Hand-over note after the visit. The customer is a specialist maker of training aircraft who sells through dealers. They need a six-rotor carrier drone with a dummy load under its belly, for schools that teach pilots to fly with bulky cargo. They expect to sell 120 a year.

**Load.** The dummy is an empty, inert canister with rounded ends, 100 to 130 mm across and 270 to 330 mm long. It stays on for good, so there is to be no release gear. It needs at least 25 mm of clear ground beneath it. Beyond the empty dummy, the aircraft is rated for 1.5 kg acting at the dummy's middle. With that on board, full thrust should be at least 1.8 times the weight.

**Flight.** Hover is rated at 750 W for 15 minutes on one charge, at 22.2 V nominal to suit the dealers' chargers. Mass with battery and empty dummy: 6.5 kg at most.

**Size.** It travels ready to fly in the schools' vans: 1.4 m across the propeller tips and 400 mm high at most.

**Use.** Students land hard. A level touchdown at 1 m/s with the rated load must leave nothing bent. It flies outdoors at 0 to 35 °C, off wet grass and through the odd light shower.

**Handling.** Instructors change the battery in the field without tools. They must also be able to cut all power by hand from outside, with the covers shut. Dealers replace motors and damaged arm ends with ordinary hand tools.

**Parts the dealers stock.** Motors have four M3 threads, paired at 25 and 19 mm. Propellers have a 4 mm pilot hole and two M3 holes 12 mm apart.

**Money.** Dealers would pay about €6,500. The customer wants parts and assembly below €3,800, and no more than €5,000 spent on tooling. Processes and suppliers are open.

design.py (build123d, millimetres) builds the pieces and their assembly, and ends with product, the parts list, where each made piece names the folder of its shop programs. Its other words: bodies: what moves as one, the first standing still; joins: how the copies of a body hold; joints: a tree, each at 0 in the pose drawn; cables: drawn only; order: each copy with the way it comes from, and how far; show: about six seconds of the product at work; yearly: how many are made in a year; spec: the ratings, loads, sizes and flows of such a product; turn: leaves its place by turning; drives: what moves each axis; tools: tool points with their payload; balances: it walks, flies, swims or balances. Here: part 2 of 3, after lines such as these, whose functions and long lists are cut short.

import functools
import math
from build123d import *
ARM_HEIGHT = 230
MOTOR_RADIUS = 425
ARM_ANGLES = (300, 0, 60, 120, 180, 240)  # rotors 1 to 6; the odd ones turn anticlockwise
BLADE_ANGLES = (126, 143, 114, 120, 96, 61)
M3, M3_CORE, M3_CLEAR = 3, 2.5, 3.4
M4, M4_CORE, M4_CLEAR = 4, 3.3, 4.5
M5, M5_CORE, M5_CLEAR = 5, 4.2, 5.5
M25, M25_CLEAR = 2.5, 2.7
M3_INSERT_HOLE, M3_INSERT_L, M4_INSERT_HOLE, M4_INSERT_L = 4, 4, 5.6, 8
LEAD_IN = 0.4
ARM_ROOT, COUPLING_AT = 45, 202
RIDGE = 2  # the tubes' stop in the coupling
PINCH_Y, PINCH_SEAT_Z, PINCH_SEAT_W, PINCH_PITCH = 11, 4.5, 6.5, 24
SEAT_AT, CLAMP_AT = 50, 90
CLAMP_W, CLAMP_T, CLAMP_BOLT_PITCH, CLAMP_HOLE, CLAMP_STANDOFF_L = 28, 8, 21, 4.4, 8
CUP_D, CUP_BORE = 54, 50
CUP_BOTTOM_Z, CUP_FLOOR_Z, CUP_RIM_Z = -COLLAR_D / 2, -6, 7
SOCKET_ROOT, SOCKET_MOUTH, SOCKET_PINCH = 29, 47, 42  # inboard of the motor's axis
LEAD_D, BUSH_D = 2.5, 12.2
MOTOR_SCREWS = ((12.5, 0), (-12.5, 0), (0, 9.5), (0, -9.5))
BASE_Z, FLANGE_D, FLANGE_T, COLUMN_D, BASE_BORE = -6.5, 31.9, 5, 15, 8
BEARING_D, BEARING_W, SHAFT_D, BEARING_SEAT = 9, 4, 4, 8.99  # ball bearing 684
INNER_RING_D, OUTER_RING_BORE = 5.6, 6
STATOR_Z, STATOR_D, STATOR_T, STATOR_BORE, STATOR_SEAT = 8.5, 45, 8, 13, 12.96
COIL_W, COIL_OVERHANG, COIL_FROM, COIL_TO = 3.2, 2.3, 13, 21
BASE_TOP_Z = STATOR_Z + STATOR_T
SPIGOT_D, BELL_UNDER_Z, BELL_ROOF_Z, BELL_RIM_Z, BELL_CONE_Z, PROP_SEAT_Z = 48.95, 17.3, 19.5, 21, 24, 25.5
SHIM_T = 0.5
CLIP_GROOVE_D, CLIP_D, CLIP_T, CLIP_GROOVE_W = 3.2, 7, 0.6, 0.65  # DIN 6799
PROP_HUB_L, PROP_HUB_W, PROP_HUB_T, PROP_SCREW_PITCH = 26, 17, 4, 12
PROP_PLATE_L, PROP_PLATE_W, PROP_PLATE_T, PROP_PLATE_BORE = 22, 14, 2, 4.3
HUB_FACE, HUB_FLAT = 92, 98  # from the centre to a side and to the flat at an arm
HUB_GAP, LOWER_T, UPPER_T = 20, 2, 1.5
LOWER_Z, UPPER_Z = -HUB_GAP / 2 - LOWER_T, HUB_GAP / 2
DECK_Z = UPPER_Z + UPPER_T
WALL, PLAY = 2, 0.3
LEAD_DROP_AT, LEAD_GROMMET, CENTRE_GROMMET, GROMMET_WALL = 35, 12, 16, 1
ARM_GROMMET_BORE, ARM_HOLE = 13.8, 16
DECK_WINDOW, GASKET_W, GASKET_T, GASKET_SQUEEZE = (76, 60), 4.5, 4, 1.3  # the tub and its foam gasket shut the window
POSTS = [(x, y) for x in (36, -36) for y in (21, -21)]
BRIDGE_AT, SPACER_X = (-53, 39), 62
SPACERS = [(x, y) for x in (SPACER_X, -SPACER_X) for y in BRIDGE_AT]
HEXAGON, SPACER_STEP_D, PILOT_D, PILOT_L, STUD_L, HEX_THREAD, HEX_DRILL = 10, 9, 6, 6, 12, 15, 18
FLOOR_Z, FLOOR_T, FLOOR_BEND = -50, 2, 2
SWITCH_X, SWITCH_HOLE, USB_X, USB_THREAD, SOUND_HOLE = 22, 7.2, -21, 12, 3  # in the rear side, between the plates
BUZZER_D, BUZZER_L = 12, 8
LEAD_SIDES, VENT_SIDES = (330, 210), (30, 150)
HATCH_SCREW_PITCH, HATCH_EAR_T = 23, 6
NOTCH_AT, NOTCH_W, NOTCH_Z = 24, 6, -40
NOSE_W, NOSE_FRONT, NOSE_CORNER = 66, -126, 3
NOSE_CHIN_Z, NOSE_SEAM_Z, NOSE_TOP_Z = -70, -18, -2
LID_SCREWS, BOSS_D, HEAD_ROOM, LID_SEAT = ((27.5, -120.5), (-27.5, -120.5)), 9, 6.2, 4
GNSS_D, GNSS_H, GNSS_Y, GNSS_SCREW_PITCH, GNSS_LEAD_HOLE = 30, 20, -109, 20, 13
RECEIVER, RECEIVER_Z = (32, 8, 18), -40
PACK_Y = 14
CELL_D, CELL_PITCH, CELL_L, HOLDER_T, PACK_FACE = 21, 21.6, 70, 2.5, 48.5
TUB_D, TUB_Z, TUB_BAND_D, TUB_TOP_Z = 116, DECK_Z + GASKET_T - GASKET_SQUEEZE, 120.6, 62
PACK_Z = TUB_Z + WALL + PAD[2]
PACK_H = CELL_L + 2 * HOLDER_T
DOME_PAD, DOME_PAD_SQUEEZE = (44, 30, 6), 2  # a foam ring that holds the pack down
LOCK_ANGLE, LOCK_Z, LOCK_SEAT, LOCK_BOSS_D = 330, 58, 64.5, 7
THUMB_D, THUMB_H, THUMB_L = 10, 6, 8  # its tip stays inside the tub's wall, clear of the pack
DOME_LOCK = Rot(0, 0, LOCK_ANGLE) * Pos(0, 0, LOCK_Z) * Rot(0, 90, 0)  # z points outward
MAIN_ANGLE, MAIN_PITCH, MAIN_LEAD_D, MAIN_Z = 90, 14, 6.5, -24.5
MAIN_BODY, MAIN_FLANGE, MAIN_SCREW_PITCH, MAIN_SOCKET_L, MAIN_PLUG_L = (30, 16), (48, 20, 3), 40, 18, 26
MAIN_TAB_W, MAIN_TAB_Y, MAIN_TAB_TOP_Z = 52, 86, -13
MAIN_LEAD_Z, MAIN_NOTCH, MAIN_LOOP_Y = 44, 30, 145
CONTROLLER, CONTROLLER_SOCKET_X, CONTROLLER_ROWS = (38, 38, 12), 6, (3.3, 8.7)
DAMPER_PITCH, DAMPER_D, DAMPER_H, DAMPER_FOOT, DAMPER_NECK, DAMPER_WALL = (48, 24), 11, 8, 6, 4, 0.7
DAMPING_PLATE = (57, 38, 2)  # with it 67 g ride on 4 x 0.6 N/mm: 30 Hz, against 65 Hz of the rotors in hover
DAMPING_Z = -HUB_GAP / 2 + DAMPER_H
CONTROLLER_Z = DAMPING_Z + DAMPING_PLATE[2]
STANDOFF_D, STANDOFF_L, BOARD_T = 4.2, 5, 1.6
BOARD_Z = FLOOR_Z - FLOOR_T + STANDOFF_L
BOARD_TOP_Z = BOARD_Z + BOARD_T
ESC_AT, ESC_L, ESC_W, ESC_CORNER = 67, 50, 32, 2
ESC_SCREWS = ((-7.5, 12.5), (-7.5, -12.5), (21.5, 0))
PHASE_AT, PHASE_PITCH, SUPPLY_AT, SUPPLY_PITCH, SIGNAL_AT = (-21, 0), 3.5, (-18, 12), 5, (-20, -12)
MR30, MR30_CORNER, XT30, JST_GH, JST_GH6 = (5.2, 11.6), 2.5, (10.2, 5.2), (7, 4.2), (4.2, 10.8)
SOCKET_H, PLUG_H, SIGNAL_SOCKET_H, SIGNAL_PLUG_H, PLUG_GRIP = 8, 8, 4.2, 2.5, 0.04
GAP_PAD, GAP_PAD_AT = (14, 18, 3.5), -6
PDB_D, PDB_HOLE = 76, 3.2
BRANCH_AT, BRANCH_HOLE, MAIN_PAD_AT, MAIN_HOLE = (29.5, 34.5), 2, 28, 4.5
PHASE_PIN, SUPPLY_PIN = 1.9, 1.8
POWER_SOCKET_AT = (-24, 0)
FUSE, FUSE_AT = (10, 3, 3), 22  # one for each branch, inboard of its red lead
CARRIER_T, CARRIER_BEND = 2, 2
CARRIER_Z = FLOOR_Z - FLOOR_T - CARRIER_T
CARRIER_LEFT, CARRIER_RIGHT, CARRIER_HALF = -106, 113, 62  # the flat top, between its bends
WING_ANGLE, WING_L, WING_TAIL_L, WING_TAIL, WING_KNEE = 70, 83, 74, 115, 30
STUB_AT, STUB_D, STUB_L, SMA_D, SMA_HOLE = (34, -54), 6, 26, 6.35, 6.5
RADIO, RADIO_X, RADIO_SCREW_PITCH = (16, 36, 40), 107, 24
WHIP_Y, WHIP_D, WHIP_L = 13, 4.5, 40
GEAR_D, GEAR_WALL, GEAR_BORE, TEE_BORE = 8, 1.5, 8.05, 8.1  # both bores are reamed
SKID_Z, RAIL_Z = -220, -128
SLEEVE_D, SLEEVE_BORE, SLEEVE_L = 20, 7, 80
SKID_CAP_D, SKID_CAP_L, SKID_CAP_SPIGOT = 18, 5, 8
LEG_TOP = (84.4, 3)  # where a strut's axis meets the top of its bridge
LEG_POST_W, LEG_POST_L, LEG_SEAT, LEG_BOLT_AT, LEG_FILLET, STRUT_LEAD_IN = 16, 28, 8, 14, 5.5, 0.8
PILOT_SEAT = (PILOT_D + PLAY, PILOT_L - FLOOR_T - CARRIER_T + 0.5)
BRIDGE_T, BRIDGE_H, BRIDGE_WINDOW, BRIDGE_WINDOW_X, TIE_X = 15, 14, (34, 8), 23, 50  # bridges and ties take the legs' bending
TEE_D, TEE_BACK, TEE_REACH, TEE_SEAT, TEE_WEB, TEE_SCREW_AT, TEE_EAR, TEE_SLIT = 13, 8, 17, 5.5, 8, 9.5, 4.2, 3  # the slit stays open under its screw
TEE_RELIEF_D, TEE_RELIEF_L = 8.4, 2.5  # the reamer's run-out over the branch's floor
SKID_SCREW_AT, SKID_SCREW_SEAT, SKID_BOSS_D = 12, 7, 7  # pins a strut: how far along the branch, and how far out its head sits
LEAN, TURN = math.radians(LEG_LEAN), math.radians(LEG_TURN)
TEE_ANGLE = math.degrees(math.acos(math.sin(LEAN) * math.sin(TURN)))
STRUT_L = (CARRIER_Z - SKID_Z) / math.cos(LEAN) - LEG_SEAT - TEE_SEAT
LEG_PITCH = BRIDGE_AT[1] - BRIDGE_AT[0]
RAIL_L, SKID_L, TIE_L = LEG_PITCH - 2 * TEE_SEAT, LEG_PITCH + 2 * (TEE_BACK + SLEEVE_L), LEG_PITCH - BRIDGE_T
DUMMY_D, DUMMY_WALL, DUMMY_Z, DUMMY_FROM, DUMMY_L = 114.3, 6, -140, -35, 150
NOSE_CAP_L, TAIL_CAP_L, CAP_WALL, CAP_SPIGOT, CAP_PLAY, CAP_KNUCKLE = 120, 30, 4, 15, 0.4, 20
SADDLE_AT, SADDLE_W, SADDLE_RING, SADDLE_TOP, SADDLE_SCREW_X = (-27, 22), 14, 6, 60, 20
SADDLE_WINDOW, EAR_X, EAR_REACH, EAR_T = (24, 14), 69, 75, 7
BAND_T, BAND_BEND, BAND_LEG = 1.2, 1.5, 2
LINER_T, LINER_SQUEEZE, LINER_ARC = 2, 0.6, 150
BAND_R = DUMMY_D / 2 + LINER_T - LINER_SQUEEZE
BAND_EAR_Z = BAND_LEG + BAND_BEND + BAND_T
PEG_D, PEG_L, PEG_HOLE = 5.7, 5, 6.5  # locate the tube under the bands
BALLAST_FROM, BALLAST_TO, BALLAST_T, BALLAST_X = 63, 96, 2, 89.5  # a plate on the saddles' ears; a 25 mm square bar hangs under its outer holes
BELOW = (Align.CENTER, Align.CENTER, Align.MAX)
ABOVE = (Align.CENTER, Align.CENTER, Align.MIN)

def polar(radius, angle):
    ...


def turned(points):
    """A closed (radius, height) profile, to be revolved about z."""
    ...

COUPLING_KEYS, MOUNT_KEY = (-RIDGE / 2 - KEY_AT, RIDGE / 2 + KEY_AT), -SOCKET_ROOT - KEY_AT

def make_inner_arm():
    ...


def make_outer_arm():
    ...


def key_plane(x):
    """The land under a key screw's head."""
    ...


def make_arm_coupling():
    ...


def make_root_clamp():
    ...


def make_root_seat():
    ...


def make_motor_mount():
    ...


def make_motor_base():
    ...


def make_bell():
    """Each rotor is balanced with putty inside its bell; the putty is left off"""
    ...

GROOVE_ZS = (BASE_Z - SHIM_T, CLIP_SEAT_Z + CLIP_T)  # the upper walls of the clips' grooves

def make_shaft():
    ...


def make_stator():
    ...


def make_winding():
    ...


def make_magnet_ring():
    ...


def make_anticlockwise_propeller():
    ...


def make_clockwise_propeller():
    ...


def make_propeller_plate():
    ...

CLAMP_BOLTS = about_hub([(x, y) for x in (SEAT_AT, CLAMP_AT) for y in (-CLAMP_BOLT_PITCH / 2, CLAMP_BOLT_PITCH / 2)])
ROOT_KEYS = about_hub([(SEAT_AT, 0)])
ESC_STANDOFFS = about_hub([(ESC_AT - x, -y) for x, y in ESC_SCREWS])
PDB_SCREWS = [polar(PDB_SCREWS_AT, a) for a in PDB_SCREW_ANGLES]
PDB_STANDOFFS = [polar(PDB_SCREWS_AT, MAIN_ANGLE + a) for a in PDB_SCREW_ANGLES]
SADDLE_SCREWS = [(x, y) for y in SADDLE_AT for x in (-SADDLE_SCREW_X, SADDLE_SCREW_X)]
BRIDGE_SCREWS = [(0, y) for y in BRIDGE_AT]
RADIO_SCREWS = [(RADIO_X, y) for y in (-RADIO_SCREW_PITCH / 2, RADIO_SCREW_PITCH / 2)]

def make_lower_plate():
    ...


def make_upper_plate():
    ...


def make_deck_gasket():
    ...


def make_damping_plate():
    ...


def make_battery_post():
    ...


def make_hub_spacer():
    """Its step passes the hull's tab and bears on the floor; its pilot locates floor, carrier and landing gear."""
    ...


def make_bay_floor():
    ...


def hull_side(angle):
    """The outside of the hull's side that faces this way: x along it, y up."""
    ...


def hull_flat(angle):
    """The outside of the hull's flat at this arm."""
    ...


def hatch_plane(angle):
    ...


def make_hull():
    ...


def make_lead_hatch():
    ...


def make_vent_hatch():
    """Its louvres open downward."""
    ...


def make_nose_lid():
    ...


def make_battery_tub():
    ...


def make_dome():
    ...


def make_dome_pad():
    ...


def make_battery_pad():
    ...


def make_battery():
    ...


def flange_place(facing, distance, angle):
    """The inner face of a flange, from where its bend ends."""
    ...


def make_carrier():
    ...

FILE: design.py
def leg_plane(side):
    """A strut's frame in its bridge, with z down the strut and x toward its screw; side: 1 is right, -1 left."""
    down = Vector(side * math.sin(LEAN) * math.cos(TURN), -math.sin(LEAN) * math.sin(TURN), -math.cos(LEAN))
    return Plane(origin=(side * LEG_TOP[0], LEG_TOP[1], 0), x_dir=Vector(0, 1, 0) - down * down.Y, z_dir=down)


def leg_bolt_plane(side):
    """The seat of a strut's screw, on the bridge's rear face."""
    at = leg_plane(side).offset(LEG_BOLT_AT).origin
    return Plane(origin=(at.X, BRIDGE_T / 2, at.Z), z_dir=(0, 1, 0))


def bridge_profile():
    mouth, down = leg_plane(1).offset(LEG_POST_L).origin, leg_plane(1).z_dir
    slope = math.atan2(down.X, -down.Z)
    outer, inner = ((mouth.X + s * LEG_POST_W / 2 * math.cos(slope), mouth.Z + s * LEG_POST_W / 2 * math.sin(slope)) for s in (1, -1))
    throat, shoulder = (inner[0] + (inner[1] + BRIDGE_H) * math.tan(slope), -BRIDGE_H), (outer[0] + outer[1] * math.tan(slope), 0)
    half = [throat, inner, outer, shoulder]
    with BuildSketch() as profile:
        Polygon(*half, *[(-x, z) for x, z in half[::-1]], align=None)
        corners = profile.vertices().sort_by(lambda v: abs(v.X))
        fillet(corners[:2], LEG_FILLET)
        fillet(corners[2:], 1)
        with Locations((0, -BRIDGE_H / 2)), GridLocations(2 * BRIDGE_WINDOW_X, 0, 2, 1):
            SlotOverall(*BRIDGE_WINDOW, mode=Mode.SUBTRACT)
    return profile.sketch


def make_gear_bridge():
    """It joins a right strut to a left one, so that a landing bends neither carrier nor hub."""
    with BuildPart() as bridge:
        with BuildSketch(Plane.XZ):
            add(bridge_profile())
            with Locations((-TIE_X, -BRIDGE_H / 2), (TIE_X, -BRIDGE_H / 2)):
                Circle(M5_CLEAR / 2, mode=Mode.SUBTRACT)
        extrude(amount=BRIDGE_T / 2, both=True)
        for side in (-1, 1):
            with Locations(leg_plane(side).offset(LEG_SEAT)):
                Cylinder(GEAR_BORE / 2, LEG_POST_L, align=ABOVE, mode=Mode.SUBTRACT)
            with Locations(leg_plane(side).offset(LEG_POST_L - STRUT_LEAD_IN)):
                Cone(GEAR_BORE / 2, GEAR_BORE / 2 + 3 * STRUT_LEAD_IN, 3 * STRUT_LEAD_IN, align=ABOVE, mode=Mode.SUBTRACT)
            with Locations(leg_bolt_plane(side)):
                Hole(M3_CLEAR / 2, BRIDGE_T / 2)
        with GridLocations(2 * SPACER_X, 0, 2, 1):
            CounterBoreHole(M4_CLEAR / 2, PILOT_SEAT[0] / 2, PILOT_SEAT[1])
        Hole(M4 / 2)
    return bridge.part


def make_gear_tie():
    with BuildPart() as tie:
        with BuildSketch():
            RegularPolygon(HEXAGON / 2, 6, major_radius=False)
        extrude(amount=TIE_L)
        with Locations(Plane.XY.offset(TIE_L), Plane(origin=(0, 0, 0), z_dir=(0, 0, -1))):
            Hole(M5_CORE / 2, HEX_DRILL)
            Hole(M5 / 2, HEX_THREAD)
    return tie.part


def plain_tube(d, wall, length):
    with BuildPart() as tube:
        with BuildSketch():
            Circle(d / 2)
            Circle(d / 2 - wall, mode=Mode.SUBTRACT)
        extrude(amount=length)
    return tube.part


STRUT_SCREW = Plane(origin=(0, 0, LEG_BOLT_AT - LEG_SEAT), z_dir=leg_plane(1).to_local_coords(leg_plane(1).origin + Vector(0, 1, 0)))
STRUT_PIN = Plane(origin=(0, 0, STRUT_L + TEE_SEAT - SKID_SCREW_AT), z_dir=(0, 1, 0))  # for the screw in the skid's tee


def make_strut():
    with BuildPart() as strut:
        Cylinder(GEAR_D / 2, STRUT_L, align=ABOVE)
        with Locations(STRUT_SCREW, STRUT_PIN):
            Hole(M3 / 2)
    return strut.part


def make_skid():
    return plain_tube(GEAR_D, GEAR_WALL, SKID_L)


def make_rail():
    return plain_tube(GEAR_D, GEAR_WALL, RAIL_L)


def make_skid_sleeve():
    return plain_tube(SLEEVE_D, (SLEEVE_D - SLEEVE_BORE) / 2, SLEEVE_L)


def make_skid_cap():
    """It rounds off the sleeve and keeps it on; its spigot is glued into the skid."""
    spigot = (GEAR_D - PLAY) / 2 - GEAR_WALL
    with BuildPart() as cap:
        Cylinder(SKID_CAP_D / 2, SKID_CAP_L, align=ABOVE)
        fillet(cap.faces().sort_by(Axis.Z)[-1].edges(), SKID_CAP_L - 1)
        Cylinder(spigot, SKID_CAP_SPIGOT, align=BELOW)
        chamfer(cap.faces().sort_by(Axis.Z)[0].edges(), LEAD_IN)
    return cap.part


def tee_screw(angle):
    return TEE_SCREW_AT / math.tan(math.radians(angle / 2)), TEE_SCREW_AT


def tee(angle):
    """One tube runs through along x; the other ends in the branch. One screw in the slit web pinches both."""
    way = polar(1, angle)
    branch = Plane(origin=(0, 0, 0), x_dir=(0, 1, 0), z_dir=(way[0], 0, way[1]))
    ear = tee_screw(angle)
    with BuildPart() as fitting:
        with BuildSketch(Plane.YZ.offset(-TEE_BACK)):
            Circle(TEE_D / 2)
        extrude(amount=TEE_BACK + TEE_REACH)
        with BuildSketch(branch):
            Circle(TEE_D / 2 - 0.2)
        extrude(amount=TEE_REACH)
        with BuildSketch(Plane.XZ) as web:
            reach = ear[0] + TEE_EAR
            corner = (reach, reach * math.tan(math.radians(angle / 2)))
            Polygon((0, 0), (reach, 0), corner, polar(reach, angle), align=None)
            fillet(web.vertices().sort_by_distance(corner)[0], TEE_EAR)
        extrude(amount=TEE_WEB / 2, both=True)
        with Locations(Plane.XZ * Pos(*polar(SKID_SCREW_AT, angle))):  # the cross screw's boss
            Cylinder(SKID_BOSS_D / 2, SKID_SCREW_SEAT, align=ABOVE)
        with Locations(Plane.YZ.offset(TEE_REACH), Plane(origin=(-TEE_BACK, 0, 0), z_dir=(-1, 0, 0))):
            CounterSinkHole(TEE_BORE / 2, TEE_BORE / 2 + STRUT_LEAD_IN, TEE_REACH, 90)
        with Locations(branch.offset(TEE_REACH)):
            CounterSinkHole(TEE_BORE / 2, TEE_BORE / 2 + STRUT_LEAD_IN, TEE_REACH - TEE_SEAT, 90)
        with Locations(branch.offset(TEE_SEAT)):
            Cylinder(TEE_RELIEF_D / 2, TEE_RELIEF_L, align=ABOVE, mode=Mode.SUBTRACT)
        with BuildSketch(Plane.XZ):
            Polygon((0, 0), (2 * TEE_REACH, 0), (2 * TEE_REACH, 2 * TEE_REACH), polar(2 * TEE_REACH, angle), align=None)
        extrude(amount=TEE_SLIT / 2, both=True, mode=Mode.SUBTRACT)
        with Locations(Plane.XZ * Pos(*ear)):
            Cylinder(M3_CLEAR / 2, TEE_D, mode=Mode.SUBTRACT)
        with Locations(Plane.XZ * Pos(*polar(SKID_SCREW_AT, angle))):
            Cylinder(M3_CLEAR / 2, SKID_SCREW_SEAT, align=ABOVE, mode=Mode.SUBTRACT)
    return fitting.part


def make_front_tee():
    return tee(TEE_ANGLE)


def make_rear_tee():
    return tee(180 - TEE_ANGLE)


# ---------------------------------------------------------------- dummy load and its cradle
def make_saddle():
    r, top, foot = DUMMY_D / 2, CARRIER_Z - DUMMY_Z, BAND_EAR_Z
    with BuildPart() as saddle:
        with BuildSketch(Plane.XZ):
            Circle(r + SADDLE_RING)
            Polygon((-SADDLE_TOP / 2, top), (-r + SADDLE_RING, r / 2), (r - SADDLE_RING, r / 2), (SADDLE_TOP / 2, top), align=None)
            with Locations((0, foot)):
                Rectangle(2 * EAR_REACH, EAR_T, align=(Align.CENTER, Align.MIN))
                Rectangle(4 * r, 2 * r, align=(Align.CENTER, Align.MAX), mode=Mode.SUBTRACT)
            Circle(r, mode=Mode.SUBTRACT)
            with Locations((0, (top + r) / 2)):
                RectangleRounded(*SADDLE_WINDOW, 4, mode=Mode.SUBTRACT)
        extrude(amount=SADDLE_W / 2, both=True)
        with Locations((0, 0, r - PEG_L)):
            Cylinder(PEG_D / 2, PEG_L + 1, align=ABOVE)
        chamfer(saddle.faces().sort_by_distance((0, 0, r - PEG_L))[0].edges(), 2 * LEAD_IN)
        with Locations((-EAR_X, 0, foot), (EAR_X, 0, foot)):
            Hole(M4_CLEAR / 2)
        with Locations((-SADDLE_SCREW_X, 0, top), (SADDLE_SCREW_X, 0, top)):
            Hole(M4_INSERT_HOLE / 2, M4_INSERT_L + WALL)
    return saddle.part


def make_band():
    r, t = BAND_R, BAND_T
    bend = r + t + BAND_BEND
    with BuildPart() as band:
        with BuildSketch(Plane.XZ):
            with BuildLine():
                CenterArc((0, 0), r, 270, 90)
                Line((r, 0), (r, BAND_LEG))
                CenterArc((bend, BAND_LEG), BAND_BEND + t, 180, -90)
                Polyline((bend, BAND_EAR_Z), (EAR_REACH, BAND_EAR_Z), (EAR_REACH, BAND_EAR_Z - t), (bend, BAND_EAR_Z - t))
                CenterArc((bend, BAND_LEG), BAND_BEND, 90, 90)
                Line((r + t, BAND_LEG), (r + t, 0))
                CenterArc((0, 0), r + t, 0, -90)
                mirror(about=Plane.YZ)
            make_face()
        extrude(amount=SADDLE_W / 2, both=True)
        with Locations((-EAR_X, 0), (EAR_X, 0)):
            Hole(M4_CLEAR / 2)
    return band.part


def make_ballast_plate():
    """It lies on the ears of both saddles, under the bands' nuts."""
    pitch = SADDLE_AT[1] - SADDLE_AT[0]
    with BuildPart() as plate:
        with BuildSketch():
            with Locations(((BALLAST_FROM + BALLAST_TO) / 2, 0)):
                RectangleRounded(BALLAST_TO - BALLAST_FROM, pitch + SADDLE_W, 4)
            with Locations(*[(x, s * pitch / 2) for x in (EAR_X, BALLAST_X) for s in (-1, 1)]):
                Circle(M4_CLEAR / 2, mode=Mode.SUBTRACT)
        extrude(amount=BALLAST_T)
    return plate.part


def make_band_liner():
    with BuildPart() as liner:
        with BuildSketch(Plane.XZ):
            Circle(BAND_R)
            Circle(BAND_R - LINER_T, mode=Mode.SUBTRACT)
            Polygon((0, 0), polar(DUMMY_D, 270 - LINER_ARC / 2), (0, -DUMMY_D), polar(DUMMY_D, 270 + LINER_ARC / 2), align=None, mode=Mode.INTERSECT)
        extrude(amount=SADDLE_W / 2, both=True)
    return liner.part


def make_dummy_tube():
    with BuildPart() as tube:
        add(plain_tube(DUMMY_D, DUMMY_WALL, DUMMY_L))
        with Locations(*[Plane.XZ * Pos(0, y - DUMMY_FROM) for y in SADDLE_AT]):
            Cylinder(PEG_HOLE / 2, DUMMY_D, align=ABOVE, mode=Mode.SUBTRACT)
    return tube.part


def dummy_cap(outside, inside):
    """A rounded end on z = 0 with a spigot below it; outside and inside are its quarter sections."""
    spigot = DUMMY_D / 2 - DUMMY_WALL - CAP_PLAY
    bore = spigot - CAP_WALL
    with BuildPart() as cap:
        with BuildSketch(Plane.XZ):
            add(outside)
            add(inside, mode=Mode.SUBTRACT)
            Polygon((bore, -CAP_SPIGOT), (spigot - 1, -CAP_SPIGOT), (spigot, 1 - CAP_SPIGOT), (spigot, 0), (DUMMY_D / 2 - 2, 0), (DUMMY_D / 2 - 2, CAP_WALL), (bore, CAP_WALL), align=None)
        revolve(axis=Axis.Z)
    return cap.part


def make_dummy_nose():
    def quarter(inset):
        with BuildSketch() as section:
            Ellipse(DUMMY_D / 2 - inset, NOSE_CAP_L - inset)
            Rectangle(DUMMY_D, 2 * NOSE_CAP_L, align=Align.MIN, mode=Mode.INTERSECT)
        return section.sketch

    return dummy_cap(quarter(0), quarter(CAP_WALL))


def make_dummy_tail():
    def quarter(inset):
        with BuildSketch() as section:
            Rectangle(DUMMY_D / 2 - inset, TAIL_CAP_L - inset, align=Align.MIN)
            fillet(section.vertices().group_by(Axis.X)[-1].sort_by(Axis.Y)[-1], CAP_KNUCKLE - inset)
        return section.sketch

    return dummy_cap(quarter(0), quarter(CAP_WALL))


# ---------------------------------------------------------------- boards
def make_speed_controller():
    with BuildPart() as board:
        with BuildSketch():
            RectangleRounded(ESC_L, ESC_W, ESC_CORNER)
            with Locations(*ESC_SCREWS):
                Circle(M25_CLEAR / 2, mode=Mode.SUBTRACT)
            with Locations(PHASE_AT), GridLocations(0, PHASE_PITCH, 1, 3):
                Circle(PHASE_PIN / 2, mode=Mode.SUBTRACT)
            with Locations(SUPPLY_AT), GridLocations(SUPPLY_PITCH, 0, 2, 1):
                Circle(SUPPLY_PIN / 2, mode=Mode.SUBTRACT)
        extrude(amount=BOARD_T)
    return board.part


def make_distribution_board():
    with BuildPart() as board:
        with BuildSketch():
            Circle(PDB_D / 2)
            with Locations(*PDB_SCREWS):
                Circle(PDB_HOLE / 2, mode=Mode.SUBTRACT)
            for radius in BRANCH_AT:
                with PolarLocations(radius, 6, -MAIN_ANGLE):
                    Circle(BRANCH_HOLE / 2, mode=Mode.SUBTRACT)
            with Locations((MAIN_PAD_AT, 0)), GridLocations(0, MAIN_PITCH, 1, 2):
                Circle(MAIN_HOLE / 2, mode=Mode.SUBTRACT)
        extrude(amount=BOARD_T)
    return board.part


# ---------------------------------------------------------------- bought units
def ring(outside, bore, high):
    return plain_tube(outside, (outside - bore) / 2, high)


def cap_screw(d, length):
    """ISO 4762."""
    head, key = {M25: (4.5, 2), M3: (5.5, 2.5), M4: (7, 3)}[d]
    with BuildPart() as screw:
        Cylinder(head / 2, d, align=ABOVE)
        Cylinder(d / 2, length, align=BELOW)
        chamfer(screw.faces().filter_by(Axis.Z).sort_by(Axis.Z)[::2].edges(), d / 10)
        with BuildSketch(Plane.XY.offset(d)):
            RegularPolygon(key / 2, 6, major_radius=False)
        extrude(amount=-0.55 * d, mode=Mode.SUBTRACT)
    return screw.part


def button_screw(d, length):
    """ISO 7380."""
    head, high, key = {M25: (4.7, 1.4, 1.5), M3: (5.7, 1.65, 2), M4: (7.6, 2.2, 2.5), M5: (9.5, 2.75, 3)}[d]
    with BuildPart() as screw:
        with BuildSketch(Plane.XZ):
            with BuildLine():
                Polyline((0.22 * head, high), (0, high), (0, -length), (0.38 * d, -length), (d / 2, 0.12 * d - length), (d / 2, 0), (head / 2, 0), (head / 2, 0.15 * high))
                RadiusArc((head / 2, 0.15 * high), (0.22 * head, high), -0.6 * head)
            make_face()
        revolve(axis=Axis.Z)
        with BuildSketch(Plane.XY.offset(high)):
            RegularPolygon(key / 2, 6, major_radius=False)
        extrude(amount=-0.6 * high, mode=Mode.SUBTRACT)
    return screw.part


def lock_nut(d):
    """ISO 10511."""
    flats, body, high = {M3: (5.5, 2.4, 4), M4: (7, 3.2, 5)}[d]
    with BuildPart() as nut:
        with BuildSketch():
            RegularPolygon(flats / 2, 6, major_radius=False)
        extrude(amount=body)
        Cylinder(0.47 * flats, high, align=ABOVE)
        chamfer(nut.faces().sort_by(Axis.Z)[-1].edges(), 0.4)
        Hole(d / 2)
    return nut.part


def heat_set_insert(d, outside, length):
    """Drawn as melted in, without its knurl."""
    with BuildPart() as insert:
        Cylinder(outside / 2, length, align=BELOW)
        Hole(d / 2)
    return insert.part


def make_thumb_screw():
    """Drawn without its knurl."""
    with BuildPart() as screw:
        Cylinder(THUMB_D / 2, THUMB_H, align=ABOVE)
        chamfer(screw.faces().sort_by(Axis.Z)[-1].edges(), 0.5)
        Cylinder(M3 / 2, THUMB_L, align=BELOW)
    return screw.part


def make_stud():
    """Flush-head self-clinching stud."""
    with BuildPart() as stud:
        Cylinder(M4 / 2, STUD_L, align=ABOVE)
        chamfer(stud.faces().sort_by(Axis.Z)[-1].edges(), 0.12 * M4)
    return stud.part


def make_e_clip():
    with BuildPart() as clip:
        with BuildSketch():
            Circle(CLIP_D / 2)
            Circle(CLIP_GROOVE_D / 2, mode=Mode.SUBTRACT)
            Polygon((0, 1.35), (0, -1.35), (CLIP_D / 2, -1.6), (CLIP_D / 2, 1.6), align=None, mode=Mode.SUBTRACT)
        extrude(amount=CLIP_T)
    return clip.part


def grommet(bore, hole, sheet):
    rim, lip = hole / 2 + 1.5 * GROMMET_WALL, GROMMET_WALL
    with BuildPart() as part:
        revolve(turned([(bore / 2, -lip), (rim, -lip), (rim, 0), (hole / 2, 0), (hole / 2, sheet), (rim, sheet), (rim, sheet + lip), (bore / 2, sheet + lip)]), Axis.Z)
    return part.part


def make_lead_bush():
    """Split, so that it goes round the leads behind their plug."""
    with BuildPart() as bush:
        with BuildSketch(Plane.YZ):
            Circle(BUSH_D / 2)
            with GridLocations(PHASE_PITCH, 0, 3, 1):
                Circle(LEAD_D / 2, mode=Mode.SUBTRACT)
            with Locations((-PHASE_PITCH, 0)):
                Rectangle(BUSH_D, 0.2, align=(Align.MIN, Align.CENTER), mode=Mode.SUBTRACT)
        extrude(amount=CUP_BORE / 2 - SOCKET_ROOT)
    return bush.part


def make_damper():
    """A thin-walled ball with a neck for each plate."""
    neck, foot, bore, top = DAMPER_NECK / 2, DAMPER_FOOT / 2, DAMPER_NECK / 2 - DAMPER_WALL, DAMPER_H + DAMPING_PLATE[2]
    with BuildPart() as damper:
        with BuildSketch(Plane.XZ):
            with BuildLine():
                Polyline((foot - DAMPER_WALL, 0.4), (bore, 0.4), (bore, -LOWER_T - 1.5), (neck, -LOWER_T - 1.5), (foot, -LOWER_T), (neck, -LOWER_T), (neck, 0), (foot, 0))
                ThreePointArc((foot, 0), (DAMPER_D / 2, DAMPER_H / 2), (foot, DAMPER_H))
                Polyline((foot, DAMPER_H), (neck, DAMPER_H), (neck, top), (foot, top), (neck, top + 1.5), (bore, top + 1.5), (bore, DAMPER_H - 0.4), (foot - DAMPER_WALL, DAMPER_H - 0.4))
                ThreePointArc((foot - DAMPER_WALL, DAMPER_H - 0.4), (DAMPER_D / 2 - DAMPER_WALL, DAMPER_H / 2), (foot - DAMPER_WALL, 0.4))
            make_face()
        revolve(axis=Axis.Z)
    return damper.part


def case(length, width, high, corner=1):
    with BuildPart() as box:
        with BuildSketch():
            RectangleRounded(length, width, corner)
        extrude(amount=high)
    return box.part


def port(at, facing, across):
    """The mouth of a six-way socket in a unit's case; across is the way of its short side."""
    return Location(Plane(origin=at, x_dir=across, z_dir=facing))


def port_room():
    with BuildPart() as room:
        with Locations((0, 0, -SIGNAL_SOCKET_H / 2)):
            add(plug_nose(*JST_GH6, SIGNAL_SOCKET_H / 2))
    return room.part


CONTROLLER_PORTS = [port((s * CONTROLLER_SOCKET_X, end * CONTROLLER[1] / 2, z), (0, end, 0), (0, 0, 1)) for end in (-1, 1) for z in CONTROLLER_ROWS for s in (-1, 1)]
GNSS_PORT = port((0, 0, 0), (0, 0, -1), (1, 0, 0))
RECEIVER_PORT = port((9, RECEIVER[1] / 2, RECEIVER[2] / 2), (0, 1, 0), (0, 0, 1))
RADIO_PORT = port((RADIO[0] / 2, -10, 22), (1, 0, 0), (0, 1, 0))


def make_flight_controller():
    with BuildPart() as unit:
        add(case(*CONTROLLER, 4))
        chamfer(unit.faces().sort_by(Axis.Z)[-1].edges(), 1)
        with Locations(*CONTROLLER_PORTS):
            add(port_room(), mode=Mode.SUBTRACT)
    return unit.part


def make_command_receiver():
    with BuildPart() as unit:
        add(case(*RECEIVER))
        with Locations(RECEIVER_PORT):
            add(port_room(), mode=Mode.SUBTRACT)
    return unit.part


def make_satellite_receiver():
    with BuildPart() as unit:
        Cylinder(GNSS_D / 2, GNSS_H, align=ABOVE)
        fillet(unit.faces().sort_by(Axis.Z)[-1].edges(), 3)
        with GridLocations(GNSS_SCREW_PITCH, 0, 2, 1):
            Cylinder(M3 / 2, 6, align=ABOVE, mode=Mode.SUBTRACT)
        with Locations(GNSS_PORT):
            add(port_room(), mode=Mode.SUBTRACT)
    return unit.part


def make_telemetry_radio():
    with BuildPart() as unit:
        add(case(*RADIO, 4))
        fillet(unit.faces().sort_by(Axis.Z)[-1].edges(), 1.5)
        with GridLocations(0, RADIO_SCREW_PITCH, 1, 2):
            Cylinder(M3 / 2, 6, align=ABOVE, mode=Mode.SUBTRACT)
        with Locations((2, WHIP_Y, RADIO[2])):
            Cylinder(WHIP_D / 2, WHIP_L, align=ABOVE)
            Cylinder(WHIP_D / 2 + 1, 8, align=ABOVE)
        with Locations(RADIO_PORT):
            add(port_room(), mode=Mode.SUBTRACT)
    return unit.part


def make_stub_aerial():
    """With an SMA bulkhead thread, 1/4-36."""
    with BuildPart() as aerial:
        Cylinder(STUB_D / 2, STUB_L, align=ABOVE)
        fillet(aerial.faces().sort_by(Axis.Z)[-1].edges(), 2)
        Cylinder(STUB_D / 2 + 1.5, 7, align=ABOVE)
        Cylinder(SMA_D / 2, 5, align=BELOW)
    return aerial.part


def panel_nut(d, flats, high):
    with BuildPart() as nut:
        with BuildSketch():
            RegularPolygon(flats / 2, 6, major_radius=False)
            Circle(d / 2, mode=Mode.SUBTRACT)
        extrude(amount=high)
    return nut.part


def make_arming_switch():
    with BuildPart() as switch:
        revolve(turned([(0, -14), (4.75, -14), (4.75, -WALL), (3.5, -WALL), (3.5, 3), (2, 3), (2, 8), (0, 8)]), Axis.Z)
        with Locations((0, 0, -14)):
            Box(6, 0.6, 5, align=BELOW)
    return switch.part


def make_usb_socket():
    """With its rubber cap on."""
    with BuildPart() as part:
        Cylinder(USB_THREAD / 2, 10, align=BELOW)
        Cylinder(USB_THREAD / 2 + 1.5, 4, align=ABOVE)
        fillet(part.faces().sort_by(Axis.Z)[-1].edges(), 1.5)
    return part.part


def socket(length, width, high, corner=0.5):
    """A shroud with one keyed corner; the plug's nose fills it."""
    with BuildPart() as part:
        add(case(length, width, high, corner))
        with Locations((0, 0, high / 2)):
            add(plug_nose(length - corner + 0.5, width - corner + 0.5, high / 2), mode=Mode.SUBTRACT)
    return part.part


def plug_nose(length, width, high):
    with BuildPart() as nose:
        with BuildSketch() as section:
            Rectangle(length - 1.4, width - 1.4)
            chamfer(section.vertices().sort_by_distance((length, width))[0], 1)
        extrude(amount=high)
    return nose.part


def plug(length, width, high, socket_high, corner=0.5):
    with BuildPart() as part:
        add(case(length, width, high, corner))
        with Locations((0, 0, -socket_high / 2)):
            add(plug_nose(length - corner + 0.5 + PLUG_GRIP, width - corner + 0.5 + PLUG_GRIP, socket_high / 2))
    return part.part


def make_main_socket():
    """z = 0 is its back; its flange lies behind the floor's tab."""
    with BuildPart() as part:
        add(socket(*MAIN_BODY, MAIN_SOCKET_L, 2))
        with BuildSketch(Plane.XY.offset(MAIN_SOCKET_L - FLOOR_T)):
            RectangleRounded(*MAIN_FLANGE[:2], 3)
            RectangleRounded(*MAIN_BODY, 2, mode=Mode.SUBTRACT)
            with GridLocations(MAIN_SCREW_PITCH, 0, 2, 1):
                Circle(M3 / 2, mode=Mode.SUBTRACT)
        extrude(amount=-MAIN_FLANGE[2])
    return part.part


# ---------------------------------------------------------------- places
HUB = Pos(0, 0, ARM_HEIGHT)
FLIP = Rot(180, 0, 0)
SIX = range(1, 7)
ARMS = [HUB * Rot(0, 0, a) for a in ARM_ANGLES]
MOTORS = [arm * Pos(MOTOR_RADIUS, 0) for arm in ARMS]
ROTORS = [motor * Rot(0, 0, blade - a) for motor, blade, a in zip(MOTORS, BLADE_ANGLES, ARM_ANGLES)]
ESCS = [arm * Pos(ESC_AT, 0, BOARD_Z) * Rot(0, 0, 180) for arm in ARMS]  # their plugs lie at the rim of the bay
KEYS = [arm * Pos(at, 0) * Location(key_plane(x)) for at, x in ((COUPLING_AT, COUPLING_KEYS[0]), (COUPLING_AT, COUPLING_KEYS[1]), (MOTOR_RADIUS, MOUNT_KEY)) for arm in ARMS]
PDB = HUB * Rot(0, 0, MAIN_ANGLE) * Pos(0, 0, BOARD_Z)
PACK = HUB * Pos(0, PACK_Y)
BRIDGES = [HUB * Pos(0, y, CARRIER_Z) for y in BRIDGE_AT]
STRUTS = [bridge * Location(leg_plane(side)) for side in (1, -1) for bridge in BRIDGES]  # right front, right rear, left front, left rear
LEG_BOLTS = [bridge * Location(leg_bolt_plane(side)) for side in (1, -1) for bridge in BRIDGES]
WING = HUB * Pos(0, 0, CARRIER_Z) * flange_place(180, -CARRIER_LEFT, WING_ANGLE)
STUB = WING * Pos(STUB_AT[0], -STUB_AT[1])
REAR = HUB * Location(hull_side(MAIN_ANGLE))
MAIN = REAR * Pos(0, MAIN_Z, MAIN_TAB_Y + FLOOR_T - HUB_FACE)  # the main socket's mouth
HATCHES = [HUB * Location(hatch_plane(angle)) for angle in LEAD_SIDES + VENT_SIDES]
HATCH_SCREWS = [place * Pos(0, s * HATCH_SCREW_PITCH / 2) for place in HATCHES for s in (-1, 1)]
CONTROLLER_PLACE, GNSS_PLACE, RADIO_PLACE = HUB * Pos(0, 0, CONTROLLER_Z), HUB * Pos(0, GNSS_Y, NOSE_TOP_Z), HUB * Pos(RADIO_X, 0, CARRIER_Z + CARRIER_T)
RECEIVER_PLACE = HUB * Pos(0, NOSE_FRONT + WALL + RECEIVER[1] / 2, RECEIVER_Z - RECEIVER[2] / 2)
PORTS = [*(CONTROLLER_PLACE * place for place in CONTROLLER_PORTS), GNSS_PLACE * GNSS_PORT, RECEIVER_PLACE * RECEIVER_PORT, RADIO_PLACE * RADIO_PORT,
         PDB * Pos(*POWER_SOCKET_AT, BOARD_T + SIGNAL_SOCKET_H)]
CRADLES = [HUB * Pos(0, y, DUMMY_Z) for y in SADDLE_AT]
FORE, AFT = Rot(90, 0, 0), Rot(-90, 0, 0)


def on_strut(k, height):
    return (STRUTS[k] * Pos(0, 0, (CARRIER_Z - height) / math.cos(LEAN))).position


def heading(place, way=(0, 0, 1)):
    return (place * Pos(*way)).position - place.position


def tee_place(at, through, branch):
    return Location(Plane(origin=at, x_dir=through, z_dir=branch - through * branch.dot(through)))


def tee_places(rear):
    """The right skid's and rail's tee, then the left ones."""
    inward = Vector(0, -1 if rear else 1, 0)
    return [place for k in (rear, rear + 2) for place in (tee_place(on_strut(k, SKID_Z), inward, -heading(STRUTS[k])), tee_place(on_strut(k, RAIL_Z), -heading(STRUTS[k]), inward))]


FRONT_TEES, REAR_TEES = tee_places(0), tee_places(1)
TEE_SCREWS = [place * Location(Plane.XZ) * Pos(*tee_screw(angle)) for places, angle in ((FRONT_TEES, TEE_ANGLE), (REAR_TEES, 180 - TEE_ANGLE)) for place in places]
SKID_SCREWS = [place * Location(Plane.XZ) * Pos(*polar(SKID_SCREW_AT, angle), SKID_SCREW_SEAT)
               for places, angle in ((FRONT_TEES, TEE_ANGLE), (REAR_TEES, 180 - TEE_ANGLE)) for place in places[::2]]  # right front, left front, right rear, left rear
FEET = [Pos(on_strut(k, SKID_Z)) * (AFT if k % 2 else FORE) * Pos(0, 0, TEE_BACK) for k in range(4)]

if __name__ == "__main__":
    inner_arm, outer_arm, coupling, mount = make_inner_arm(), make_outer_arm(), make_arm_coupling(), make_motor_mount()
    root_seat, root_clamp, clamp_standoff, stud = make_root_seat(), make_root_clamp(), ring(STANDOFF_D, M3, CLAMP_STANDOFF_L), make_stud()
    base, bell, shaft, stator, winding, magnet_ring = make_motor_base(), make_bell(), make_shaft(), make_stator(), make_winding(), make_magnet_ring()
    left_hand, right_hand, propeller_plate = make_clockwise_propeller(), make_anticlockwise_propeller(), make_propeller_plate()
    outer_ring, inner_ring, shim = ring(BEARING_D, OUTER_RING_BORE, BEARING_W), ring(INNER_RING_D, SHAFT_D, BEARING_W), ring(INNER_RING_D, SHAFT_D + 0.05, SHIM_T)
    clip, damper, bush = make_e_clip(), make_damper(), make_lead_bush()

    lead_grommet, arm_grommet = grommet(LEAD_GROMMET, LEAD_GROMMET + 2 * GROMMET_WALL, LOWER_T), grommet(ARM_GROMMET_BORE, ARM_HOLE, WALL)
    post, spacer, esc, lead_hatch, vent_hatch = make_battery_post(), make_hub_spacer(), make_speed_controller(), make_lead_hatch(), make_vent_hatch()
    gear_bridge, tie, strut, skid, rail = make_gear_bridge(), make_gear_tie(), make_strut(), make_skid(), make_rail()
    sleeve, skid_cap, front_tee, rear_tee = make_skid_sleeve(), make_skid_cap(), make_front_tee(), make_rear_tee()
    saddle, band, liner, ballast_plate = make_saddle(), make_band(), make_band_liner(), make_ballast_plate()
    m3 = {length: button_screw(M3, length) for length in (6, 8, 10, 12, 14, 20)}
    m4 = {length: button_screw(M4, length) for length in (8, 16, 25)}
    pinch_screw, esc_screw, tie_screw, m3_nut, m4_nut = cap_screw(M3, 10), button_screw(M25, 5), button_screw(M5, 25), lock_nut(M3), lock_nut(M4)
    m3_insert, m4_insert = heat_set_insert(M3, M3_INSERT_HOLE, M3_INSERT_L), heat_set_insert(M4, M4_INSERT_HOLE + PLUG_GRIP, M4_INSERT_L)
    esc_standoff, pdb_standoff, gap_pad, branch_fuse = ring(STANDOFF_D, M25, STANDOFF_L), ring(STANDOFF_D, M3, STANDOFF_L), case(*GAP_PAD), case(*FUSE)
    phase_socket, supply_socket, signal_socket = socket(*MR30, SOCKET_H, MR30_CORNER), socket(*XT30, SOCKET_H), socket(*JST_GH, SIGNAL_SOCKET_H)
    phase_plug, supply_plug = plug(*MR30, PLUG_H, SOCKET_H, MR30_CORNER), plug(*XT30, PLUG_H, SOCKET_H)
    signal_plug, avionics_plug = plug(*JST_GH, SIGNAL_PLUG_H, SIGNAL_SOCKET_H), plug(*JST_GH6, SIGNAL_PLUG_H, SIGNAL_SOCKET_H)
    bearing_levels = (BASE_Z, BASE_TOP_Z - BEARING_W)

    assembly = Compound(children=[
        HUB * Pos(0, 0, LOWER_Z) * make_lower_plate(),  # Lower plate-1
        HUB * Pos(0, 0, UPPER_Z) * make_upper_plate(),  # Upper plate-1
        *[HUB * Pos(p.X, p.Y, LOWER_Z) * clamp_standoff for p in CLAMP_BOLTS],  # Clamp standoff
        *[arm * Pos(SEAT_AT, 0) * root_seat for arm in ARMS],  # Root seat
        *[arm * Pos(CLAMP_AT, 0) * root_clamp for arm in ARMS],  # Root clamp
        *[HUB * Pos(p.X, p.Y, DECK_Z) * m3[20] for p in CLAMP_BOLTS],  # Clamp bolt
        *[arm * Pos(ARM_ROOT, 0) * inner_arm for arm in ARMS],  # Inner arm
        *[arm * Pos(COUPLING_AT, 0) * coupling for arm in ARMS],  # Arm coupling
        *[arm * Pos(COUPLING_AT + RIDGE / 2, 0) * outer_arm for arm in ARMS],  # Outer arm
        *[place * m3[6] for place in KEYS + [HUB * Pos(p.X, p.Y, DECK_Z) for p in ROOT_KEYS]],  # Key screw
        *[arm * Pos(x, PINCH_Y, PINCH_SEAT_Z) * pinch_screw for x in (COUPLING_AT - PINCH_PITCH / 2, COUPLING_AT + PINCH_PITCH / 2, MOTOR_RADIUS - SOCKET_PINCH) for arm in ARMS],  # Pinch screw
        *[motor * mount for motor in MOTORS],  # Motor mount
        *[motor * base for motor in MOTORS],  # Motor base
        *[motor * Pos(x, y, CUP_BOTTOM_Z) * FLIP * m3[8] for motor in MOTORS for x, y in MOTOR_SCREWS],  # Motor screw
        *[motor * Pos(-CUP_BORE / 2, 0) * bush for motor in MOTORS],  # Lead bush
        *[motor * stator for motor in MOTORS],  # Stator
        *[motor * winding for motor in MOTORS],  # Winding
        *[motor * Pos(0, 0, z) * outer_ring for z in bearing_levels for motor in MOTORS],  # Bearing outer ring
        *[rotor * Pos(0, 0, z) * inner_ring for z in bearing_levels for rotor in ROTORS],  # Bearing inner ring
        *[rotor * shaft for rotor in ROTORS],  # Shaft
        *[rotor * bell for rotor in ROTORS],  # Bell
        *[rotor * magnet_ring for rotor in ROTORS],  # Magnet ring
        *[rotor * Pos(0, 0, BASE_Z - SHIM_T) * shim for rotor in ROTORS],  # Shim
        *[rotor * Pos(0, 0, z - CLIP_T) * clip for z in GROOVE_ZS for rotor in ROTORS],  # E-clip
        *[rotor * Pos(0, 0, PROP_SEAT_Z) * right_hand for rotor in ROTORS[::2]],  # Anticlockwise propeller
        *[rotor * Pos(0, 0, PROP_SEAT_Z) * left_hand for rotor in ROTORS[1::2]],  # Clockwise propeller
        *[rotor * Pos(0, 0, PROP_SEAT_Z + PROP_HUB_T) * propeller_plate for rotor in ROTORS],  # Propeller plate
        *[rotor * Pos(s * PROP_SCREW_PITCH / 2, 0, PROP_SEAT_Z + PROP_HUB_T + PROP_PLATE_T) * m3[12] for rotor in ROTORS for s in (-1, 1)],  # Propeller screw
        *[arm * Pos(LEAD_DROP_AT, 0, LOWER_Z) * lead_grommet for arm in ARMS],  # Lead grommet
        HUB * Pos(0, 0, LOWER_Z) * grommet(CENTRE_GROMMET, CENTRE_GROMMET + 2 * GROMMET_WALL, LOWER_T),  # Centre grommet-1
        *[HUB * Location(hull_flat(angle).offset(-WALL)) * arm_grommet for angle in ARM_ANGLES],  # Arm grommet
        *[HUB * Pos(0, 0, -HUB_GAP / 2) * place * damper for place in GridLocations(*DAMPER_PITCH, 2, 2)],  # Damper
        HUB * Pos(0, 0, DAMPING_Z) * make_damping_plate(),  # Damping plate-1
        CONTROLLER_PLACE * make_flight_controller(),  # Flight controller-1
        *[place * avionics_plug for place in PORTS],  # Avionics plug
        *[HUB * Pos(x, y, -HUB_GAP / 2) * post for x, y in POSTS],  # Battery post
        *[HUB * Pos(x, y, LOWER_Z) * FLIP * m3[8] for x, y in POSTS],  # Post screw
        *[HUB * Pos(x, y, FLOOR_Z) * spacer for x, y in SPACERS],  # Hub spacer
        *[HUB * Pos(x, y, -HUB_GAP / 2) * FLIP * stud for x, y in SPACERS],  # Spacer stud
        HUB * make_hull(),  # Hull-1
        *[place * lead_hatch for place in HATCHES[:2]],  # Lead hatch
        *[place * vent_hatch for place in HATCHES[2:]],  # Vent hatch
        *[place * m3_insert for place in HATCH_SCREWS],  # Hatch insert
        *[place * Pos(0, 0, WALL) * m3[6] for place in HATCH_SCREWS],  # Hatch screw
        HUB * Pos(0, 0, FLOOR_Z - FLOOR_T) * make_bay_floor(),  # Bay floor-1
        *[HUB * Pos(p.X, p.Y, FLOOR_Z - FLOOR_T) * esc_standoff for p in ESC_STANDOFFS],  # Controller standoff
        *[arm * Pos(ESC_AT - GAP_PAD_AT, 0, FLOOR_Z) * gap_pad for arm in ARMS],  # Gap pad
        *[place * esc for place in ESCS],  # Speed controller
        *[HUB * Pos(p.X, p.Y, BOARD_TOP_Z) * esc_screw for p in ESC_STANDOFFS],  # Controller screw
        *[place * Pos(*PHASE_AT, BOARD_T) * phase_socket for place in ESCS],  # Phase socket
        *[place * Pos(*PHASE_AT, BOARD_T + SOCKET_H) * phase_plug for place in ESCS],  # Phase plug
        *[place * Pos(*SUPPLY_AT, BOARD_T) * supply_socket for place in ESCS],  # Supply socket
        *[place * Pos(*SUPPLY_AT, BOARD_T + SOCKET_H) * supply_plug for place in ESCS],  # Supply plug
        *[place * Pos(*SIGNAL_AT, BOARD_T) * signal_socket for place in ESCS],  # Signal socket
        *[place * Pos(*SIGNAL_AT, BOARD_T + SIGNAL_SOCKET_H) * signal_plug for place in ESCS],  # Signal plug
        *[HUB * Pos(x, y, FLOOR_Z - FLOOR_T) * pdb_standoff for x, y in PDB_STANDOFFS],  # Board standoff
        PDB * make_distribution_board(),  # Distribution board-1
        *[HUB * Pos(x, y, BOARD_TOP_Z) * m3[6] for x, y in PDB_STANDOFFS],  # Board screw
        PDB * Pos(*POWER_SOCKET_AT, BOARD_T) * socket(*JST_GH6, SIGNAL_SOCKET_H),  # Avionics socket-1
        *[arm * Pos(FUSE_AT, 0, BOARD_TOP_Z) * branch_fuse for arm in ARMS],  # Branch fuse
        MAIN * Pos(0, 0, -MAIN_SOCKET_L) * make_main_socket(),  # Main socket-1
        *[MAIN * Pos(s * MAIN_SCREW_PITCH / 2, 0) * m3[6] for s in (-1, 1)],  # Main socket screw
        MAIN * plug(*MAIN_BODY, MAIN_PLUG_L, MAIN_SOCKET_L, 2),  # Main plug-1
        REAR * Pos(-SWITCH_X, 0) * make_arming_switch(),  # Arming switch-1
        REAR * Pos(-SWITCH_X, 0) * panel_nut(7, 10, 1.8),  # Switch nut-1
        REAR * Pos(-USB_X, 0) * make_usb_socket(),  # USB socket-1
        REAR * Pos(-USB_X, 0, -WALL) * FLIP * panel_nut(USB_THREAD, 14, 2.5),  # USB nut-1
        REAR * Pos(0, 0, -WALL - BUZZER_L) * ring(BUZZER_D, 2, BUZZER_L),  # Buzzer-1
        RECEIVER_PLACE * make_command_receiver(),  # Command receiver-1
        HUB * make_nose_lid(),  # Nose lid-1
        *[HUB * Pos(x, y, NOSE_SEAM_Z) * m3_insert for x, y in LID_SCREWS],  # Lid insert
        *[HUB * Pos(x, y, NOSE_SEAM_Z + LID_SEAT) * m3[8] for x, y in LID_SCREWS],  # Lid screw
        GNSS_PLACE * make_satellite_receiver(),  # Satellite receiver-1
        *[HUB * Pos(s * GNSS_SCREW_PITCH / 2, GNSS_Y, NOSE_TOP_Z - WALL) * FLIP * m3[6] for s in (-1, 1)],  # Receiver screw
        PACK * make_battery_tub(),  # Battery tub-1
        HUB * Pos(0, 0, TUB_Z - GASKET_T) * make_deck_gasket(),  # Deck gasket-1
        *[HUB * Pos(x, y, TUB_Z + WALL) * m3[14] for x, y in POSTS],  # Tub screw
        PACK * Pos(0, 0, TUB_Z + WALL) * make_battery_pad(),  # Battery pad-1
        PACK * Pos(0, 0, PACK_Z) * make_battery(),  # Battery-1
        PACK * make_dome(),  # Dome-1
        PACK * Pos(0, 0, PACK_Z + PACK_H - DOME_PAD_SQUEEZE) * make_dome_pad(),  # Dome pad-1
        PACK * DOME_LOCK * Pos(0, 0, TUB_BAND_D / 2) * m3_insert,  # Dome insert-1
        PACK * DOME_LOCK * Pos(0, 0, LOCK_SEAT) * make_thumb_screw(),  # Dome screw-1
        HUB * Pos(0, 0, CARRIER_Z) * make_carrier(),  # Carrier-1
        RADIO_PLACE * make_telemetry_radio(),  # Telemetry radio-1
        *[HUB * Pos(x, y, CARRIER_Z) * FLIP * m3[6] for x, y in RADIO_SCREWS],  # Radio screw
        STUB * Pos(0, 0, CARRIER_T) * make_stub_aerial(),  # Stub aerial-1
        STUB * FLIP * panel_nut(SMA_D, 8, 2),  # Aerial nut-1
        *[bridge * gear_bridge for bridge in BRIDGES],  # Gear bridge
        *[BRIDGES[0] * Pos(s * TIE_X, BRIDGE_T / 2, -BRIDGE_H / 2) * AFT * tie for s in (1, -1)],  # Gear tie
        *[bridge * Pos(s * TIE_X, 0, -BRIDGE_H / 2) * way * Pos(0, 0, BRIDGE_T / 2) * tie_screw for bridge, way in zip(BRIDGES, (FORE, AFT)) for s in (1, -1)],  # Tie screw
        *[HUB * Pos(x, y, CARRIER_Z + CARRIER_T) * m4[8] for x, y in BRIDGE_SCREWS],  # Bridge screw
        *[HUB * Pos(x, y, CARRIER_Z - BRIDGE_H) * FLIP * m4[25] for x, y in SPACERS],  # Gear screw
        *[place * Pos(0, 0, LEG_SEAT) * strut for place in STRUTS],  # Strut
        *[place * m3[10] for place in LEG_BOLTS],  # Strut bolt
        *[place * front_tee for place in FRONT_TEES],  # Front tee
        *[place * rear_tee for place in REAR_TEES],  # Rear tee
        *[place * Pos(0, 0, TEE_WEB / 2) * m3[14] for place in TEE_SCREWS],  # Tee screw
        *[place * Pos(0, 0, -TEE_WEB / 2) * FLIP * m3_nut for place in TEE_SCREWS],  # Tee nut
        *[place * m3[10] for place in SKID_SCREWS],  # Skid screw
        *[Pos(on_strut(k, SKID_Z)) * AFT * Pos(0, 0, (LEG_PITCH - SKID_L) / 2) * skid for k in (0, 2)],  # Skid
        *[Pos(on_strut(k, RAIL_Z)) * AFT * Pos(0, 0, TEE_SEAT) * rail for k in (0, 2)],  # Rail
        *[foot * sleeve for foot in FEET],  # Skid sleeve
        *[foot * Pos(0, 0, SLEEVE_L) * skid_cap for foot in FEET],  # Skid cap
        *[place * saddle for place in CRADLES],  # Saddle
        *[HUB * Pos(x, y, CARRIER_Z) * m4_insert for x, y in SADDLE_SCREWS],  # Saddle insert
        *[HUB * Pos(x, y, CARRIER_Z + CARRIER_T) * m4[8] for x, y in SADDLE_SCREWS],  # Saddle screw
        *[place * band for place in CRADLES],  # Band
        *[place * liner for place in CRADLES],  # Band liner
        *[place * Pos(s * EAR_X, 0, BAND_EAR_Z - BAND_T) * FLIP * m4[16] for place in CRADLES for s in (-1, 1)],  # Band bolt
        *[HUB * Pos(0, sum(SADDLE_AT) / 2, DUMMY_Z + BAND_EAR_Z + EAR_T) * Rot(0, 0, turn) * ballast_plate for turn in (0, 180)],  # Ballast plate
        *[place * Pos(s * EAR_X, 0, BAND_EAR_Z + EAR_T + BALLAST_T) * m4_nut for place in CRADLES for s in (-1, 1)],  # Band nut
        HUB * Pos(0, DUMMY_FROM, DUMMY_Z) * AFT * make_dummy_tube(),  # Dummy tube-1
        HUB * Pos(0, DUMMY_FROM, DUMMY_Z) * FORE * make_dummy_nose(),  # Dummy nose-1
        HUB * Pos(0, DUMMY_FROM + DUMMY_L, DUMMY_Z) * AFT * make_dummy_tail(),  # Dummy tail-1
    ])

# ---------------------------------------------------------------- wiring
def xyz(v):
    return [round(c, 3) for c in v]


def cable(d, colour, place, corners, bend=3.2):
    """A lead on the frame from corner to corner, each bend rounded to so many diameters."""
    spots = [(place * Pos(*c)).position for c in corners]
    ways = [(b - a).normalized() for a, b in zip(spots, spots[1:])]
    through = [(spots[0], ways[0])]
    for spot, before, after in zip(spots[1:], ways, ways[1:]):
        cut = bend * d * math.tan(math.radians(before.get_angle(after)) / 2)
        through += [(spot - before * cut, before), (spot + after * cut, after)]
    through.append((spots[-1], ways[-1]))
    through = [b for a, b in zip([None] + through, through) if a is None or (b[0] - a[0]).length > 0.3]
    return {"d": d, "finish": f"{colour} rubber", "through": [["frame", xyz(p), xyz(w)] for p, w in through]}


PLUG_TOP_Z = BOARD_TOP_Z + SOCKET_H + PLUG_H
SIGNAL_TOP_Z = BOARD_TOP_Z + SIGNAL_SOCKET_H + SIGNAL_PLUG_H
PORT_Y, HARNESS_Z, HARNESS_REACH, HARNESS_ROW = CONTROLLER[1] / 2 + SIGNAL_PLUG_H, -6.3, (35, 40), 2.5
THROTTLE_Z, AVIONICS_Z = -25, -28
LOOP_Z, LOOP_AT, LOOP_OUT = -21.4, 62, 11  # the phase leads' slack lets their plug out through a hatch
THROTTLES = ((-1, 1), (-1, 3), (1, 3), (1, 1), (1, -1), (-1, -1))  # for each rotor: the end of the flight controller, and the place in the grommet


def harness(end, row, x, drop_x, run_z):
    """From a plug in the flight controller's front (-1) or rear (1), round a service loop and down through the centre grommet."""
    z, reach = CONTROLLER_Z + CONTROLLER_ROWS[row], end * HARNESS_REACH[row]
    return [(x, end * PORT_Y, z), (x, reach, z), (x, reach, HARNESS_Z), (drop_x, end * HARNESS_ROW, HARNESS_Z), (drop_x, end * HARNESS_ROW, run_z)]


def in_hub(place, *point):
    return tuple((HUB.inverse() * place * Pos(*point)).position)


def through_notch(angle, rise):
    return [in_hub(HUB * Location(hull_side(angle)), NOTCH_AT, NOTCH_Z + rise, out) for out in (-14, 14)]


def arm_cables(arm, end, drop_x):
    phase_x, signal = ESC_AT - PHASE_AT[0], (ESC_AT - SIGNAL_AT[0], -SIGNAL_AT[1])
    out = []
    for colour, y in zip(("black", "yellow", "red"), (-PHASE_PITCH, 0, PHASE_PITCH)):
        out.append(cable(LEAD_D, colour, arm, [(MOTOR_RADIUS - COIL_FROM - 1, y, STATOR_Z - COIL_OVERHANG), (MOTOR_RADIUS - COIL_TO - 1, y, 0), (LEAD_DROP_AT, y, 0),
                                               (LEAD_DROP_AT, y, LOOP_Z), (LOOP_AT, y + LOOP_OUT, LOOP_Z), (phase_x, y, LOOP_Z), (phase_x, y, PLUG_TOP_Z)]))
    for colour, start, s in zip(("red", "black"), BRANCH_AT, (1, -1)):
        plug_at = (ESC_AT - SUPPLY_AT[0] + s * SUPPLY_PITCH / 2, -SUPPLY_AT[1])
        out.append(cable(LEAD_D, colour, arm, [(start, 0, BOARD_TOP_Z), (start, 0, LOOP_Z - 12 + 1.5 * s), (LOOP_AT, plug_at[1] - 3 - 4 * s, LOOP_Z), (*plug_at, LOOP_Z), (*plug_at, PLUG_TOP_Z)]))
    way = [in_hub(arm, *point) for point in ((ARM_ROOT, 7, THROTTLE_Z), (*signal, THROTTLE_Z), (*signal, SIGNAL_TOP_Z))]
    return [*out, cable(1.5, "white", HUB, [*harness(end, 0, 3.3 + 0.85 * drop_x, drop_x, THROTTLE_Z), *way])]


def main_cables():
    """The pack's leads hang in a loop behind the hull, so that a hand pulls their plug at once; the thermistor's pair runs between them."""
    pack_y, plug_y, socket_y = PACK_Y + PACK_FACE - 0.5, MAIN_TAB_Y + FLOOR_T + MAIN_PLUG_L, MAIN_TAB_Y + FLOOR_T - MAIN_SOCKET_L
    out = []
    for d, colour, x in ((MAIN_LEAD_D, "red", -MAIN_PITCH / 2), (MAIN_LEAD_D, "black", MAIN_PITCH / 2), (2, "white", 0)):
        out.append(cable(d, colour, HUB, [(x, pack_y - abs(x) / 2, MAIN_LEAD_Z), (x, MAIN_LOOP_Y, MAIN_LEAD_Z), (x, MAIN_LOOP_Y, MAIN_Z), (x, plug_y, MAIN_Z)], 3.2 * MAIN_LEAD_D / d))
        if x:
            out.append(cable(d, colour, HUB, [(x, socket_y, MAIN_Z), (x, MAIN_PAD_AT, MAIN_Z), (x, MAIN_PAD_AT, BOARD_TOP_Z)]))
    return [*out, cable(1.5, "white", HUB, [*harness(1, 0, -CONTROLLER_SOCKET_X, -3, LOOP_Z), (0, MAIN_PAD_AT, LOOP_Z), (0, socket_y, LOOP_Z)])]
